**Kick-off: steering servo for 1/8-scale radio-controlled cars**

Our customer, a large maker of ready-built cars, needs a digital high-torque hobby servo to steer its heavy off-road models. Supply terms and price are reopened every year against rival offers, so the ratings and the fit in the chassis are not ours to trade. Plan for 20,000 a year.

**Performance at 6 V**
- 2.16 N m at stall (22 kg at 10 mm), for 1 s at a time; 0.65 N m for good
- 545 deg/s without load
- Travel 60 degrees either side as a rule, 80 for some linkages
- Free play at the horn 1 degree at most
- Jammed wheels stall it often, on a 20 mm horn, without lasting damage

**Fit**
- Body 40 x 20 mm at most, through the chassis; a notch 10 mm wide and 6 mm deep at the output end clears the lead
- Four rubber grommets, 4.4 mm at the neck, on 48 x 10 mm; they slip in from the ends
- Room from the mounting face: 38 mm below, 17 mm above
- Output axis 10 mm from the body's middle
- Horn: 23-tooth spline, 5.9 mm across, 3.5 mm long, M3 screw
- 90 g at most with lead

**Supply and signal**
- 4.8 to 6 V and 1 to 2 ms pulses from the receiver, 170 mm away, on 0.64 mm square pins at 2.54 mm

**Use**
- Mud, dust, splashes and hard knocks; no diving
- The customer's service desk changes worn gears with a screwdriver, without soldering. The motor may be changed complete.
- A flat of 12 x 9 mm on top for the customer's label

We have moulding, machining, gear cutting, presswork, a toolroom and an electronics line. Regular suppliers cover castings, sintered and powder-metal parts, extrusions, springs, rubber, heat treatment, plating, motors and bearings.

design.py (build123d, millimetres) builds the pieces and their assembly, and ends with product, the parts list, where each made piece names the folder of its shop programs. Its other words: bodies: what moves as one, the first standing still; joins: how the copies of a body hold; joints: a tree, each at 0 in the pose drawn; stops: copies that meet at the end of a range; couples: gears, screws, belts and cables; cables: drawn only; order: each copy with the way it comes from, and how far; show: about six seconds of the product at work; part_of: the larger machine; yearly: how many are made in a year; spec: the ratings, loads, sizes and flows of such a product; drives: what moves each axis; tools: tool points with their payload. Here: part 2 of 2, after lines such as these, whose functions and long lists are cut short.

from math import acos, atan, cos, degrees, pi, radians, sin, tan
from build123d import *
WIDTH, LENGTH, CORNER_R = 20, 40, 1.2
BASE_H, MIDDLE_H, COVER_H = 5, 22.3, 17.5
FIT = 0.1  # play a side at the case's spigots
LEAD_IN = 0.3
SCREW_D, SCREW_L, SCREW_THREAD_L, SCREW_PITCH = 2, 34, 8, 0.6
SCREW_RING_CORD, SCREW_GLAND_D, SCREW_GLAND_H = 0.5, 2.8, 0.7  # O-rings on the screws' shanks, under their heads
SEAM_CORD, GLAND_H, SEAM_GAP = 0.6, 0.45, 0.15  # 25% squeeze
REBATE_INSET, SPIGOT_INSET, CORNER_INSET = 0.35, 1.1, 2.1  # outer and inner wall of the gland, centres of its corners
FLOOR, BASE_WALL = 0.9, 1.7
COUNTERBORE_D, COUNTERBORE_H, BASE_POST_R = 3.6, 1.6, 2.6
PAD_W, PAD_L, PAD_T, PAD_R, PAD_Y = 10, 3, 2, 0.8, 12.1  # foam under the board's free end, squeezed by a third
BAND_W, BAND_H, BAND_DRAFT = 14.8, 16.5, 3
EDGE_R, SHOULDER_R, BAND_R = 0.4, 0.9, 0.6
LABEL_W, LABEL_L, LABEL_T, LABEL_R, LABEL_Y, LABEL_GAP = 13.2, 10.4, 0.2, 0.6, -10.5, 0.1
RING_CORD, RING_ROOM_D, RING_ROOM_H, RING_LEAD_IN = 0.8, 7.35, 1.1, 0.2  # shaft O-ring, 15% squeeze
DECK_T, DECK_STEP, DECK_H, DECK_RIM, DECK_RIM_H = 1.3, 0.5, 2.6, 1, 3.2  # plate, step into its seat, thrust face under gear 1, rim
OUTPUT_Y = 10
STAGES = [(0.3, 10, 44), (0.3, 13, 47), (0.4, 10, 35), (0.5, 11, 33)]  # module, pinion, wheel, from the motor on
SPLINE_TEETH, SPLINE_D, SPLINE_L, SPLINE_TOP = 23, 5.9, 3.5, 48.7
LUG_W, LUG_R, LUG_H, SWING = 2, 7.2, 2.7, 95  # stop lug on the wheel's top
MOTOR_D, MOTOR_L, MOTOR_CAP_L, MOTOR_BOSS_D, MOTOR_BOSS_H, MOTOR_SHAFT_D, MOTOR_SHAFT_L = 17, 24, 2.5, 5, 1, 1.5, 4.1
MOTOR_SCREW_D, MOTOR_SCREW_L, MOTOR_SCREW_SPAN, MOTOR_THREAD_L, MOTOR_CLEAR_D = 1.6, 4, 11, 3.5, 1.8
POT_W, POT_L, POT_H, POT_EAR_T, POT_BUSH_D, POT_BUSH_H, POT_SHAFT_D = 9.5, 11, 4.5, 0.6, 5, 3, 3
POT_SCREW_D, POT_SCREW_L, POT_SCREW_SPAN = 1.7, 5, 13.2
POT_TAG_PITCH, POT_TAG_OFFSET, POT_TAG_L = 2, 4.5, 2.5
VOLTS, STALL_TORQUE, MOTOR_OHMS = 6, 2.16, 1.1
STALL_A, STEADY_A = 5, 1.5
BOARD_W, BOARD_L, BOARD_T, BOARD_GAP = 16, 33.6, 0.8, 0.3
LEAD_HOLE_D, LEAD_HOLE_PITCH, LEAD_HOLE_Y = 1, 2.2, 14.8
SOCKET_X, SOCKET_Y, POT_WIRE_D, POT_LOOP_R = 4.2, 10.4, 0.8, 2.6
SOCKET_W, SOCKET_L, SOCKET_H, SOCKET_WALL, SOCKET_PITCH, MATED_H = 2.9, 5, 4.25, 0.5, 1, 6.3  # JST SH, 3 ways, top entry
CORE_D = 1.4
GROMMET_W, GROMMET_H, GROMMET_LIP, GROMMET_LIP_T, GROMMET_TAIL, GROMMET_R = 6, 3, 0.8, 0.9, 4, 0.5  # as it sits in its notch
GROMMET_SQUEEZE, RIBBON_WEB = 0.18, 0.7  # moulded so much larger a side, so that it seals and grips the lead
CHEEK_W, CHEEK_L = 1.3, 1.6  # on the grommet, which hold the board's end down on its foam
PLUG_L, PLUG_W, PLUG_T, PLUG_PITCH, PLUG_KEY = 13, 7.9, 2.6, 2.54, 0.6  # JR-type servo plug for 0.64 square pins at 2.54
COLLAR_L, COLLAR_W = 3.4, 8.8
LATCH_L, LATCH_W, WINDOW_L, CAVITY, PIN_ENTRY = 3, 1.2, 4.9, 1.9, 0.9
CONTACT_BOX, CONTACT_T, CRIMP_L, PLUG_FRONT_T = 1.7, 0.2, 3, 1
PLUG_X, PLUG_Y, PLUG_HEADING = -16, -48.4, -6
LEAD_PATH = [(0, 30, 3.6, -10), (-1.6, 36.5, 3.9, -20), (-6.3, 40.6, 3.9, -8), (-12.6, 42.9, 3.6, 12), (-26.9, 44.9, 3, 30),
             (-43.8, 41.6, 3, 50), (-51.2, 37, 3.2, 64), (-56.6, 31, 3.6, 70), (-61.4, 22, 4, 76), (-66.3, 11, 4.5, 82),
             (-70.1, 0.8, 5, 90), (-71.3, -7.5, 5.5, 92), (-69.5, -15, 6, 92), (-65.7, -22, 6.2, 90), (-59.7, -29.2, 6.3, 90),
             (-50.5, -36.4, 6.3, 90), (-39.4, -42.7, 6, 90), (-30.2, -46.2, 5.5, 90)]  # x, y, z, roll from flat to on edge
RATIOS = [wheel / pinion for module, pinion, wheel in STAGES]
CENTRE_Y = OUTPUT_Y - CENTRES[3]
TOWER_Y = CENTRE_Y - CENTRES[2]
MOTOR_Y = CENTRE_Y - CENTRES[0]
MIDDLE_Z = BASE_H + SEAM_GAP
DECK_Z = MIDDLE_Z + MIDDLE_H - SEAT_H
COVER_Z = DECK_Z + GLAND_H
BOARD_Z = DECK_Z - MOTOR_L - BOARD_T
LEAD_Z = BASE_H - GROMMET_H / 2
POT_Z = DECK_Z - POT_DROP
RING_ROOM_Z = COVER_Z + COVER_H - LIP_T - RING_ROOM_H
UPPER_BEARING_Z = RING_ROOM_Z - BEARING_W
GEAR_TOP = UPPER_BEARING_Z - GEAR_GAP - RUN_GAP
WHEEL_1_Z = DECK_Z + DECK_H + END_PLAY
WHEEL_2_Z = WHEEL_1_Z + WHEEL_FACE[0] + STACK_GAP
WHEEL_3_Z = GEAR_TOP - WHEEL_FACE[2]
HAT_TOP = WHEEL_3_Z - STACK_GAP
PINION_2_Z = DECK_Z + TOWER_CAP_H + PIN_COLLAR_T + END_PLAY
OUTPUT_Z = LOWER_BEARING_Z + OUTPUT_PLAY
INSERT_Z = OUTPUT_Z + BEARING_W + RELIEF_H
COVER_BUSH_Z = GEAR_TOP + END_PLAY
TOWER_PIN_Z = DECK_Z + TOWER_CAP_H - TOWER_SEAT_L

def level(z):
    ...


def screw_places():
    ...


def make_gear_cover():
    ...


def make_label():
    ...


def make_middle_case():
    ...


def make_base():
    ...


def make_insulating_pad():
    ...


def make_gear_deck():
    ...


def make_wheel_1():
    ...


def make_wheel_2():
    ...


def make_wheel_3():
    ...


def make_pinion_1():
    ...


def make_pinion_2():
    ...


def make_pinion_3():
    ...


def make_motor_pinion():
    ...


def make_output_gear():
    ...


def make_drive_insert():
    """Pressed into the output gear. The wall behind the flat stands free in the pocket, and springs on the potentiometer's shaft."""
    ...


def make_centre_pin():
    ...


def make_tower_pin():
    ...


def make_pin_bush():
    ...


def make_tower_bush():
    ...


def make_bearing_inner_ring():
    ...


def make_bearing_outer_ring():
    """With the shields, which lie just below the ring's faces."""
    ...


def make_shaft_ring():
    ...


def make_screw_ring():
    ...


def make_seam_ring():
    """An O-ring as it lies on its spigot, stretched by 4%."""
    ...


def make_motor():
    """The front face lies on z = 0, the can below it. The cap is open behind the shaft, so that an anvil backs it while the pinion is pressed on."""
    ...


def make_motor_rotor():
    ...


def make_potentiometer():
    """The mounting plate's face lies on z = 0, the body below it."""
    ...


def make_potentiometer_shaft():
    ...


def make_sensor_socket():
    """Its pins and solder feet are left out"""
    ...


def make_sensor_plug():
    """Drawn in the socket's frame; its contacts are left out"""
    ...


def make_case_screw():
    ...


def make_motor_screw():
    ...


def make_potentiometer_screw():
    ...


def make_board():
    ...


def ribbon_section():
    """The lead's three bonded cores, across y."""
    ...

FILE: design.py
def make_grommet():
    """The origin lies on the lead's axis in the base's outer face; the tail points to +y."""
    face, cheek_z = Plane.XZ.rotated((0, 0, 180)), BOARD_Z + BOARD_T - FIT - LEAD_Z
    with BuildPart() as grommet:
        with BuildSketch(face):
            RectangleRounded(GROMMET_W + 2 * GROMMET_SQUEEZE, GROMMET_H + 2 * GROMMET_SQUEEZE, GROMMET_R + GROMMET_SQUEEZE)
        extrude(amount=-BASE_WALL)
        with BuildSketch(face, face.offset(-BASE_WALL - GROMMET_LIP_T)):
            with Locations((0, (GROMMET_SQUEEZE - GROMMET_LIP) / 2)):
                RectangleRounded(GROMMET_W + 2 * GROMMET_LIP, GROMMET_H + GROMMET_LIP + GROMMET_SQUEEZE, GROMMET_R)
        extrude(amount=GROMMET_LIP_T)
        with Locations((0, -SPIGOT_INSET, 0)):  # this rib carries the base's spigot across the notch
            Box(GROMMET_W + 2 * GROMMET_SQUEEZE, BASE_WALL + GROMMET_LIP_T - SPIGOT_INSET, GROMMET_H / 2 + GLAND_H + FIT, align=(Align.CENTER, Align.MAX, Align.MIN))
        with Locations((0, -BASE_WALL - GROMMET_LIP_T, cheek_z)), GridLocations(GROMMET_W + 2 * GROMMET_LIP - CHEEK_W - 2 * FIT, 0, 2, 1):
            Box(CHEEK_W, CHEEK_L, GROMMET_H / 2 - LEAD_IN - cheek_z, align=(Align.CENTER, Align.MAX, Align.MIN))
        with BuildSketch(face.offset(GROMMET_LIP_T)):
            SlotOverall(GROMMET_W, GROMMET_H)
        extrude(amount=GROMMET_TAIL)
        fillet(grommet.edges().group_by(Axis.Y)[-1], EDGE_R)
        extrude(ribbon_section(), 2 * GROMMET_TAIL, both=True, mode=Mode.SUBTRACT)
    return grommet.part


def make_plug_housing():
    """The lead enters at x = 0, the three ways lie along z and the latches face -y."""
    with BuildPart() as plug:
        Box(PLUG_L, PLUG_T, PLUG_W, align=(Align.MIN, Align.CENTER, Align.CENTER))
        chamfer(plug.edges().filter_by(Axis.X).group_by(Axis.Y)[0], PLUG_KEY * 0.6)
        Box(COLLAR_L, PLUG_T, COLLAR_W, align=(Align.MIN, Align.CENTER, Align.CENTER))
        with BuildSketch(Plane.YZ), GridLocations(0, PLUG_PITCH, 1, 3):
            Rectangle(CAVITY, CAVITY)
        extrude(amount=PLUG_L - PLUG_FRONT_T, mode=Mode.SUBTRACT)
        with BuildSketch(Plane.YZ.offset(PLUG_L)), GridLocations(0, PLUG_PITCH, 1, 3):
            Rectangle(PIN_ENTRY + 0.8, PIN_ENTRY + 0.8)
        extrude(amount=-PLUG_FRONT_T, taper=22, mode=Mode.SUBTRACT)
        with BuildSketch(Plane.XZ), Locations((COLLAR_L, 0)), GridLocations(0, PLUG_PITCH, 1, 3):
            Rectangle(WINDOW_L, CAVITY, align=(Align.MIN, Align.CENTER))
            Rectangle(LATCH_L, LATCH_W, align=(Align.MIN, Align.CENTER), mode=Mode.SUBTRACT)
        extrude(amount=PLUG_T, mode=Mode.SUBTRACT)
        with BuildSketch(*[level(k * PLUG_PITCH) for k in (-1, 0, 1)]):  # barbs behind the contacts
            tip = COLLAR_L + LATCH_L
            Polygon((tip - 1.5, -CAVITY / 2), (tip, -CAVITY / 2), (tip, -CAVITY / 2 + 0.4), align=None)
        extrude(amount=LATCH_W / 2, both=True)
    return plug.part


def make_plug_contact():
    """A crimp socket, its barrel from x = 0 on."""
    box_x, length = COLLAR_L + LATCH_L - CONTACT_T, PLUG_L - PLUG_FRONT_T - CONTACT_T
    with BuildPart() as contact:
        with BuildSketch(Plane.YZ.offset(box_x)):
            RectangleRounded(CONTACT_BOX, CONTACT_BOX, 0.3)
            RectangleRounded(CONTACT_BOX - 2 * CONTACT_T, CONTACT_BOX - 2 * CONTACT_T, 0.1, mode=Mode.SUBTRACT)
        extrude(amount=length - box_x)
        with BuildSketch(Plane.YZ):
            Circle(CAVITY / 2)
            Circle(CORE_D / 2, mode=Mode.SUBTRACT)
        extrude(amount=CRIMP_L)
        with Locations((0, CAVITY / 2, 0)):
            Box(length, CONTACT_T, 1, align=(Align.MIN, Align.MAX, Align.CENTER))
    return contact.part


PLUG_PLACE = Location((PLUG_X, PLUG_Y, COLLAR_W / 2), PLUG_HEADING)


def lead_core(k):
    """The way of one core from its hole in the board to its contact: k = 1 signal, 0 supply, -1 ground."""
    spine = [Vector(0, LENGTH / 2 + GROMMET_LIP_T + GROMMET_TAIL, LEAD_Z), *(Vector(p[:3]) for p in LEAD_PATH), PLUG_PLACE.position]
    along, plug_way = (0, 1, 0), (cos(radians(PLUG_HEADING)), sin(radians(PLUG_HEADING)), 0)
    way = [((k * LEAD_HOLE_PITCH, LEAD_HOLE_Y, BOARD_Z + BOARD_T + CORE_D / 2), (-0.4 * k, 1, 0)),
           ((k * CORE_D, LENGTH / 2 - BASE_WALL - GROMMET_LIP_T, LEAD_Z), along),
           ((k * CORE_D, spine[0].Y, LEAD_Z), along)]
    for before, here, after, (*_, roll) in zip(spine, spine[1:], spine[2:], LEAD_PATH):
        heading = ((after - here).normalized() + (here - before).normalized()).normalized()
        across = heading.cross(Vector(0, 0, 1)).normalized() * cos(radians(roll)) + Vector(0, 0, sin(radians(roll)))
        way.append((here + across * k * CORE_D, heading))
    way += [((PLUG_PLACE * Location((x, 0, k * PLUG_PITCH))).position, plug_way) for x in (0, CRIMP_L)]
    return [["case", list(at), list(heading)] for at, heading in way]


def potentiometer_wire(k):
    """The way of one wire from the potentiometer's tag to its plug, looped once so that it is plugged in with the deck lifted off."""
    z, r, turn_y = POT_Z - POT_H - POT_TAG_L, POT_LOOP_R, SOCKET_Y + POT_LOOP_R + SOCKET_PITCH
    y, x = OUTPUT_Y - POT_TAG_OFFSET, k * SOCKET_PITCH
    down, up, out, back = [0, 0, -1], [0, 0, 1], [0, 1, 0], [0, -1, 0]
    way = [((k * POT_TAG_PITCH, y, z), down), ((k * POT_TAG_PITCH, y, z - 1.5), down), ((x, y + r + 1, z - 1.5 - r), out), ((x, turn_y, z - 1.5 - r), out),
           ((x + SOCKET_X / 2, turn_y + r, z - 1.5), up), ((x + SOCKET_X, turn_y, z - 1.5 + r), back), ((x + SOCKET_X, SOCKET_Y + x, z - 1.5), down),
           ((SOCKET_X, SOCKET_Y + x, BOARD_Z + BOARD_T + MATED_H), down)]
    return [["case", list(at), heading] for at, heading in way]


def meshed(y, z, toward, teeth=None, flipped=False):
    """A gear on the long centre plane, with a tooth toward its mate at that angle, or, given its teeth, a gap."""
    return Location((0, y, z), toward + (180 / teeth if teeth else 0)) * Rotation(180 if flipped else 0, 0, 0)


if __name__ == "__main__":
    bush, inner_ring, outer_ring, seam_ring = make_pin_bush(), make_bearing_inner_ring(), make_bearing_outer_ring(), make_seam_ring()
    case_screw, motor_screw, pot_screw, contact = make_case_screw(), make_motor_screw(), make_potentiometer_screw(), make_plug_contact()
    screw_ring, over = make_screw_ring(), Rotation(180, 0, 0)
    assembly = Compound(children=[
        Location((0, 0, 0)) * make_base(),  # Base-1
        Location((0, 0, MIDDLE_Z)) * make_middle_case(),  # Middle case-1
        Location((0, 0, COVER_Z)) * make_gear_cover(),  # Gear cover-1
        Location((0, 0, DECK_Z)) * make_gear_deck(),  # Gear deck-1
        Location((0, LABEL_Y, COVER_Z + BAND_H - LABEL_T)) * make_label(),  # Label-1
        Location((0, PAD_Y, FLOOR)) * make_insulating_pad(),  # Insulating pad-1
        Location((0, 0, BOARD_Z)) * make_board(),  # Board-1
        Location((SOCKET_X, SOCKET_Y, BOARD_Z + BOARD_T)) * make_sensor_socket(),  # Sensor socket-1
        Location((SOCKET_X, SOCKET_Y, BOARD_Z + BOARD_T)) * make_sensor_plug(),  # Sensor plug-1
        Location((0, LENGTH / 2, LEAD_Z)) * make_grommet(),  # Grommet-1
        *[Location((0, 0, z)) * seam_ring for z in (BASE_H + GLAND_H / 2, COVER_Z - GLAND_H / 2)],  # Seam ring
        *[Location((0, 0, COUNTERBORE_H)) * place * over * case_screw for place in screw_places()],  # Case screw
        *[Location((0, 0, COUNTERBORE_H + SCREW_GLAND_H / 2)) * place * screw_ring for place in screw_places()],  # Screw ring
        Location((0, MOTOR_Y, DECK_Z)) * make_motor(),  # Motor-1
        Location((0, MOTOR_Y, DECK_Z)) * make_motor_rotor(),  # Motor rotor-1
        *[Location((k * MOTOR_SCREW_SPAN / 2, MOTOR_Y, DECK_Z + DECK_T)) * motor_screw for k in (-1, 1)],  # Motor screw
        Location((0, OUTPUT_Y, POT_Z)) * make_potentiometer(),  # Potentiometer-1
        Location((0, OUTPUT_Y, POT_Z), 90) * make_potentiometer_shaft(),  # Potentiometer shaft-1
        *[Location((k * POT_SCREW_SPAN / 2, OUTPUT_Y, POT_Z - POT_EAR_T)) * over * pot_screw for k in (-1, 1)],  # Potentiometer screw
        Location((0, CENTRE_Y, DECK_Z + DECK_H)) * bush,  # Pin bush-1
        Location((0, CENTRE_Y, COVER_BUSH_Z)) * over * bush,  # Pin bush-2
        Location((0, TOWER_Y, COVER_BUSH_Z)) * over * make_tower_bush(),  # Tower bush-1
        Location((0, CENTRE_Y, DECK_Z)) * make_centre_pin(),  # Centre pin-1
        Location((0, TOWER_Y, TOWER_PIN_Z)) * make_tower_pin(),  # Tower pin-1
        meshed(MOTOR_Y, DECK_Z + MOTOR_SHAFT_L, 90, flipped=True) * make_motor_pinion(),  # Motor pinion-1
        meshed(CENTRE_Y, WHEEL_1_Z, -90, STAGES[0][2]) * make_wheel_1(),  # First wheel-1
        meshed(CENTRE_Y, WHEEL_1_Z, -90) * make_pinion_1(),  # First pinion-1
        meshed(TOWER_Y, WHEEL_2_Z, 90, STAGES[1][2]) * make_wheel_2(),  # Second wheel-1
        meshed(TOWER_Y, PINION_2_Z, 90) * make_pinion_2(),  # Second pinion-1
        meshed(CENTRE_Y, GEAR_TOP, -90, STAGES[2][2], flipped=True) * make_wheel_3(),  # Third wheel-1
        meshed(CENTRE_Y, GEAR_TOP, 90, flipped=True) * make_pinion_3(),  # Third pinion-1
        meshed(OUTPUT_Y, OUTPUT_Z, 90) * make_output_gear(),  # Output gear-1
        Location((0, OUTPUT_Y, INSERT_Z), 90) * make_drive_insert(),  # Drive insert-1
        *[Location((0, OUTPUT_Y, z)) * inner_ring for z in (OUTPUT_Z, UPPER_BEARING_Z)],  # Bearing inner ring
        *[Location((0, OUTPUT_Y, z)) * outer_ring for z in (OUTPUT_Z, UPPER_BEARING_Z)],  # Bearing outer ring
        Location((0, OUTPUT_Y, RING_ROOM_Z + RING_ROOM_H - RING_CORD / 2)) * make_shaft_ring(),  # Shaft ring-1
        PLUG_PLACE * make_plug_housing(),  # Plug housing-1
        *[PLUG_PLACE * Location((CONTACT_T, 0, k * PLUG_PITCH)) * contact for k in (1, 0, -1)],  # Plug contact
    ])

CASE_PLASTIC = {"material": "PA6-GF30", "finish": "#232325 plastic"}
GEAR_STEEL = {"material": "case-hardening steel 16MnCr5", "finish": "steel"}
PIN_STEEL = {"material": "bearing steel 100Cr6", "finish": "steel"}
BUSH_BRASS = {"material": "brass C360", "finish": "brass"}
MOTOR = "coreless brushed DC motor 17 x 24, knurled shaft 1.5, 6 V, 15200 rpm, 1.1 ohm, 18.5 mN m at 5 A"
POTENTIOMETER = "servo feedback potentiometer 5k linear, 220 degrees, D shaft 3, locating peg"
BEARING = "ball bearing MR106ZZ, 6 x 10 x 3"
PLUG = "servo lead plug, JR type, DC power and signal, 3 A steady and 5 A peak, 3 ways at 2.54, gilt crimp sockets"
Z_AXIS, FROM_ABOVE, FROM_BELOW = [0, 0, 1], [0, 0, 1], [0, 0, -1]

product = {
    "name": "Digital high-torque servo, 1/8 scale",
    "yearly": 20000,
    "part_of": "radio-controlled car",
    "pieces": {
        "Gear cover": {"folder": "gear_cover", **CASE_PLASTIC},
        "Gear deck": {"folder": "gear_deck", **CASE_PLASTIC},
        "Base": {"folder": "base", **CASE_PLASTIC},
        "Middle case": {"folder": "middle_case", "material": "aluminium 6063-T6", "finish": "aluminium"},
        "Label": {"folder": "label", "material": "PET", "finish": "#1c1c1e plastic"},
        "Insulating pad": {"folder": "insulating_pad", "material": "foam", "finish": "black foam"},
        "Board": {"folder": "board", "material": "FR4", "finish": "green plastic"},
        "Grommet": {"folder": "grommet", "material": "rubber NBR", "finish": "black rubber"},
        "Output gear": {"folder": "output_gear", **GEAR_STEEL, "finish": "nickel"},
        "Drive insert": {"folder": "drive_insert", "material": "acetal (POM)", "finish": "white plastic"},
        "First wheel": {"folder": "first_wheel", **GEAR_STEEL},
        "Second wheel": {"folder": "second_wheel", **GEAR_STEEL},
        "Third wheel": {"folder": "third_wheel", **GEAR_STEEL},
        "First pinion": {"folder": "first_pinion", **GEAR_STEEL},
        "Second pinion": {"folder": "second_pinion", **GEAR_STEEL},
        "Third pinion": {"folder": "third_pinion", **GEAR_STEEL},
        "Motor pinion": {"folder": "motor_pinion", "material": "brass C360", "finish": "brass"},
        "Centre pin": {"folder": "centre_pin", **PIN_STEEL},
        "Tower pin": {"folder": "tower_pin", **PIN_STEEL},
        "Pin bush": {"folder": "pin_bush", **BUSH_BRASS},
        "Tower bush": {"folder": "tower_bush", **BUSH_BRASS},
        "Bearing inner ring": {"bought": BEARING, "material": "bearing steel 100Cr6", "finish": "steel", "grams": 0.25},
        "Bearing outer ring": {"bought": BEARING, "material": "bearing steel 100Cr6", "finish": "steel", "grams": 0.45},
        "Shaft ring": {"bought": "ORING 6x0.8", "material": "rubber NBR", "finish": "black rubber"},
        "Seam ring": {"bought": "O-ring 33.5 x 0.6, NBR, 50 Shore A", "material": "rubber NBR", "finish": "black rubber", "grams": 0.04},
        "Screw ring": {"bought": "ORING 2x0.5", "material": "rubber NBR", "finish": "black rubber"},
        "Motor": {"bought": MOTOR, "material": "steel", "finish": "nickel", "grams": 27.5,
                  "threads": [{"male": False, "d": MOTOR_SCREW_D, "pitch": 0.35, "from": [k * MOTOR_SCREW_SPAN / 2, 0, 0],
                               "to": [k * MOTOR_SCREW_SPAN / 2, 0, -MOTOR_THREAD_L]} for k in (-1, 1)]},
        "Motor rotor": {"bought": MOTOR, "material": "steel", "finish": "steel", "grams": 0.4},  # the shaft only: the coil is weighed with the motor
        "Potentiometer": {"bought": POTENTIOMETER, "material": "PBT-GF30", "finish": "dark grey plastic", "grams": 1.3},
        "Potentiometer shaft": {"bought": POTENTIOMETER, "material": "brass", "finish": "nickel", "grams": 0.9},
        "Sensor socket": {"bought": "board socket JST BM03B-SRSS-TB, 3 ways at 1.0", "material": "PA6", "finish": "white plastic", "grams": 0.06},
        "Sensor plug": {"bought": "crimp plug JST SHR-03V-S-B, 3 ways at 1.0", "material": "PBT-GF30", "finish": "white plastic", "grams": 0.04},
        "Case screw": {"bought": "thread-forming screw for plastics 2 x 34, pan head 3.5, cross recess", "material": "steel", "finish": "blackened steel", "grams": 0.8,
                       "threads": [{"male": True, "d": SCREW_D, "pitch": -SCREW_PITCH, "from": [0, 0, SCREW_THREAD_L - SCREW_L], "to": [0, 0, -SCREW_L]}]},
        "Motor screw": {"bought": "ISO7045 M1.6x4"},
        "Potentiometer screw": {"bought": "TAPPING 1.7x5"},
        "Plug housing": {"bought": PLUG, "material": "PA6", "finish": "#303034 plastic", "grams": 0.2},
        "Plug contact": {"bought": PLUG, "material": "phosphor bronze", "finish": "gold", "grams": 0.08},
    },
    "bodies": {
        "case": ["Middle case-1"],
        "output": ["Output gear-1", "Drive insert-1", "Potentiometer shaft-1", "Bearing outer ring-1", "Bearing inner ring-2"],
        "gear 3": ["Third wheel-1", "Third pinion-1"],
        "gear 2": ["Second wheel-1", "Second pinion-1"],
        "gear 1": ["First wheel-1", "First pinion-1"],
        "rotor": ["Motor rotor-1", "Motor pinion-1"],
    },
    "joins": [
        ["First pinion-1", "First wheel-1", "press"],
        ["Second pinion-1", "Second wheel-1", "press"],
        ["Third pinion-1", "Third wheel-1", "press"],
        ["Motor pinion-1", "Motor rotor-1", "press"],
        ["Pin bush-1", "Gear deck-1", "press"],
        ["Pin bush-2", "Gear cover-1", "press"],
        ["Tower bush-1", "Gear cover-1", "press"],
        ["Tower pin-1", "Gear deck-1", "press"],
        ["Bearing outer ring-1", "Output gear-1", "press"],
        ["Bearing outer ring-2", "Gear cover-1", "press"],
        ["Drive insert-1", "Output gear-1", "press"],
        ["Potentiometer shaft-1", "Drive insert-1", "press"],
        ["Sensor plug-1", "Sensor socket-1", "press"],
        ["Sensor socket-1", "Board-1", "solder"],
        ["Board-1", "Motor-1", "solder"],
        ["Label-1", "Gear cover-1", "glue"],
        ["Insulating pad-1", "Base-1", "glue"],
    ],
    "joints": [
        {"name": "output", "type": "hinge", "on": "case", "moves": "output", "at": [0, OUTPUT_Y, UPPER_BEARING_Z], "axis": Z_AXIS, "range": [-SWING, SWING]},
        {"name": "gear 3", "type": "hinge", "on": "case", "moves": "gear 3", "at": [0, CENTRE_Y, WHEEL_3_Z], "axis": Z_AXIS},
        {"name": "gear 2", "type": "hinge", "on": "case", "moves": "gear 2", "at": [0, TOWER_Y, HAT_TOP], "axis": Z_AXIS},
        {"name": "gear 1", "type": "hinge", "on": "case", "moves": "gear 1", "at": [0, CENTRE_Y, WHEEL_2_Z], "axis": Z_AXIS},
        {"name": "rotor", "type": "hinge", "on": "case", "moves": "rotor", "at": [0, MOTOR_Y, DECK_Z], "axis": Z_AXIS},
    ],
    "stops": [{"joint": "output", "at": end, "between": ["Output gear-1", "Gear cover-1"]} for end in (-SWING, SWING)],
    "couples": [
        {"follows": "gear 3", "drive": "output", "ratio": -RATIOS[3], "between": ["Third pinion-1", "Output gear-1"]},
        {"follows": "gear 2", "drive": "gear 3", "ratio": -RATIOS[2], "between": ["Second pinion-1", "Third wheel-1"]},
        {"follows": "gear 1", "drive": "gear 2", "ratio": -RATIOS[1], "between": ["First pinion-1", "Second wheel-1"]},
        {"follows": "rotor", "drive": "gear 1", "ratio": -RATIOS[0], "between": ["Motor pinion-1", "First wheel-1"]},
    ],
    # 167 : 1 at 70%; the speed is without load, and needs the faster motor. The firmware is to use 60 degrees a side as a rule and 90 at most, short of the stops.
    "drives": [{"joint": "output", "by": ["Motor-1", "Motor rotor-1"], "rated": round(STALL_TORQUE * STEADY_A / STALL_A, 2), "peak": STALL_TORQUE, "speed": 545,
                "brake": False}],
    "tools": [{"on": "Output gear-1", "at": [0, OUTPUT_Y, SPLINE_TOP], "payload_kg": 22}],
    # VB: 4.8 to 6 V from the receiver, 5 A at stall, by the lead's red and brown cores (22 AWG) to J1. Unplugging it stops the drive.
    # +3V3: from VB by the regulator U2, 10 mA, for the controller U1 and the potentiometer.
    # Motor: H-bridge Q1 to Q4 (over 17 A) on VB, through the gate driver U3; its two tags are soldered into the board.
    # Motor current: shunts R8 and R9 to U1's ADC1 and ADC2. Motor warmth: thermistor R13, beside a tag, to ADC3.
    # Potentiometer: three wires to the keyed socket J2, the wiper to U1's ADC0. Command pulse: the orange core, through R1 to U1's capture input.
    "cables": [
        *[{"d": CORE_D, "finish": colour, "through": lead_core(k)} for k, colour in ((1, "#f08a48 plastic"), (0, "#d42c1e plastic"), (-1, "#55262a plastic"))],
        *[{"d": POT_WIRE_D, "finish": colour, "through": potentiometer_wire(k)} for k, colour in ((-1, "red plastic"), (0, "white plastic"), (1, "black plastic"))],
    ],
    # Teeth, pins and rings go in greased, and the motor with heat-sink paste in its pocket; neither is drawn
    "order": [
        {"group": "gear 1", "steps": [{"put": ["First wheel-1"]}, {"put": ["First pinion-1"], "from": FROM_ABOVE, "travel": 5}]},
        {"group": "gear 2", "steps": [{"put": ["Second wheel-1"]}, {"put": ["Second pinion-1"], "from": FROM_ABOVE, "travel": 5}]},
        {"group": "gear 3", "steps": [{"put": ["Third wheel-1"]}, {"put": ["Third pinion-1"], "from": FROM_BELOW, "travel": 5}]},
        {"group": "output", "steps": [
            {"put": ["Output gear-1"]},
            {"put": ["Drive insert-1"], "from": FROM_BELOW, "travel": 7},
            {"put": ["Bearing inner ring-1", "Bearing outer ring-1"], "from": FROM_BELOW, "travel": 5}]},
        # lead and motor are soldered to the board on the bench: nothing is soldered inside the case
        {"group": "board", "steps": [{"put": ["Board-1"]}, {"put": ["Sensor socket-1"], "from": FROM_ABOVE, "travel": 10}]},
        {"group": "motor", "steps": [
            {"put": ["Motor-1", "Motor rotor-1"]},
            {"put": ["Motor pinion-1"], "from": FROM_ABOVE, "travel": 5},
            {"put": ["@board"], "from": FROM_BELOW, "travel": 12}]},
        {"group": "deck", "steps": [
            {"put": ["Gear deck-1"]},
            {"put": ["Pin bush-1", "Tower pin-1"], "from": FROM_ABOVE, "travel": 10},
            {"put": ["Potentiometer-1", "Potentiometer shaft-1"], "from": FROM_BELOW, "travel": 16},
            {"put": ["Potentiometer screw-1", "Potentiometer screw-2"], "from": FROM_BELOW, "travel": 12}]},
        {"group": "cover", "steps": [
            {"put": ["Gear cover-1"]},
            {"put": ["Pin bush-2", "Tower bush-1"], "from": FROM_BELOW, "travel": 18},
            {"put": ["Shaft ring-1"], "from": FROM_BELOW, "travel": 18},
            {"put": ["Bearing inner ring-2", "Bearing outer ring-2"], "from": FROM_BELOW, "travel": 18},
            {"put": ["Label-1"], "from": FROM_ABOVE, "travel": 5}]},
        {"put": ["Base-1"]},
        {"put": [f"Screw ring-{n}" for n in (1, 2, 3, 4)], "from": FROM_BELOW, "travel": 5},
        {"put": ["Insulating pad-1"], "from": FROM_ABOVE, "travel": 8},
        {"put": ["@motor"], "from": FROM_ABOVE, "travel": 8},
        {"put": ["Grommet-1"], "from": FROM_ABOVE, "travel": 10},  # it comes with the board, already threaded on the lead
        {"put": ["Seam ring-1"], "from": FROM_ABOVE, "travel": 28},
        {"put": ["Middle case-1"], "from": FROM_ABOVE, "travel": 28},
        {"put": ["Seam ring-2"], "from": FROM_ABOVE, "travel": 6},
        {"put": ["Sensor plug-1"], "from": FROM_ABOVE, "travel": 28},  # down the open bay, with the deck held beside it
        {"put": ["@deck"], "from": FROM_ABOVE, "travel": 16},
        {"put": ["Motor screw-1", "Motor screw-2"], "from": FROM_ABOVE, "travel": 18},
        {"put": ["Centre pin-1"], "from": FROM_ABOVE, "travel": 17},
        {"put": ["@gear 1"], "from": FROM_ABOVE, "travel": 15},
        {"put": ["@gear 2"], "from": FROM_ABOVE, "travel": 14},
        {"put": ["@output"], "from": FROM_ABOVE, "travel": 14},
        {"put": ["@gear 3"], "from": FROM_ABOVE, "travel": 18},
        {"put": ["@cover"], "from": FROM_ABOVE, "travel": 24},
        {"put": [f"Case screw-{n}" for n in (1, 2, 3, 4)], "from": FROM_BELOW, "travel": 38},
        {"put": ["Plug housing-1", "Plug contact-1", "Plug contact-2", "Plug contact-3"], "from": [1, 0, 0], "travel": 30},
    ],
    "show": [
        {"move": {"output": 60}, "seconds": 1},
        {"move": {"output": -60}, "seconds": 1.5},
        {"move": {"output": 90}, "seconds": 1.3},
        {"move": {"output": -90}, "seconds": 1.4},
        {"move": {"output": 0}, "seconds": 0.8},
    ],
    "spec": {"grams": 80, "volts": VOLTS, "loads": [{"joint": "output", "newton_metres": STALL_TORQUE}], "mates": [["Output gear-1", "M3"]]},
}
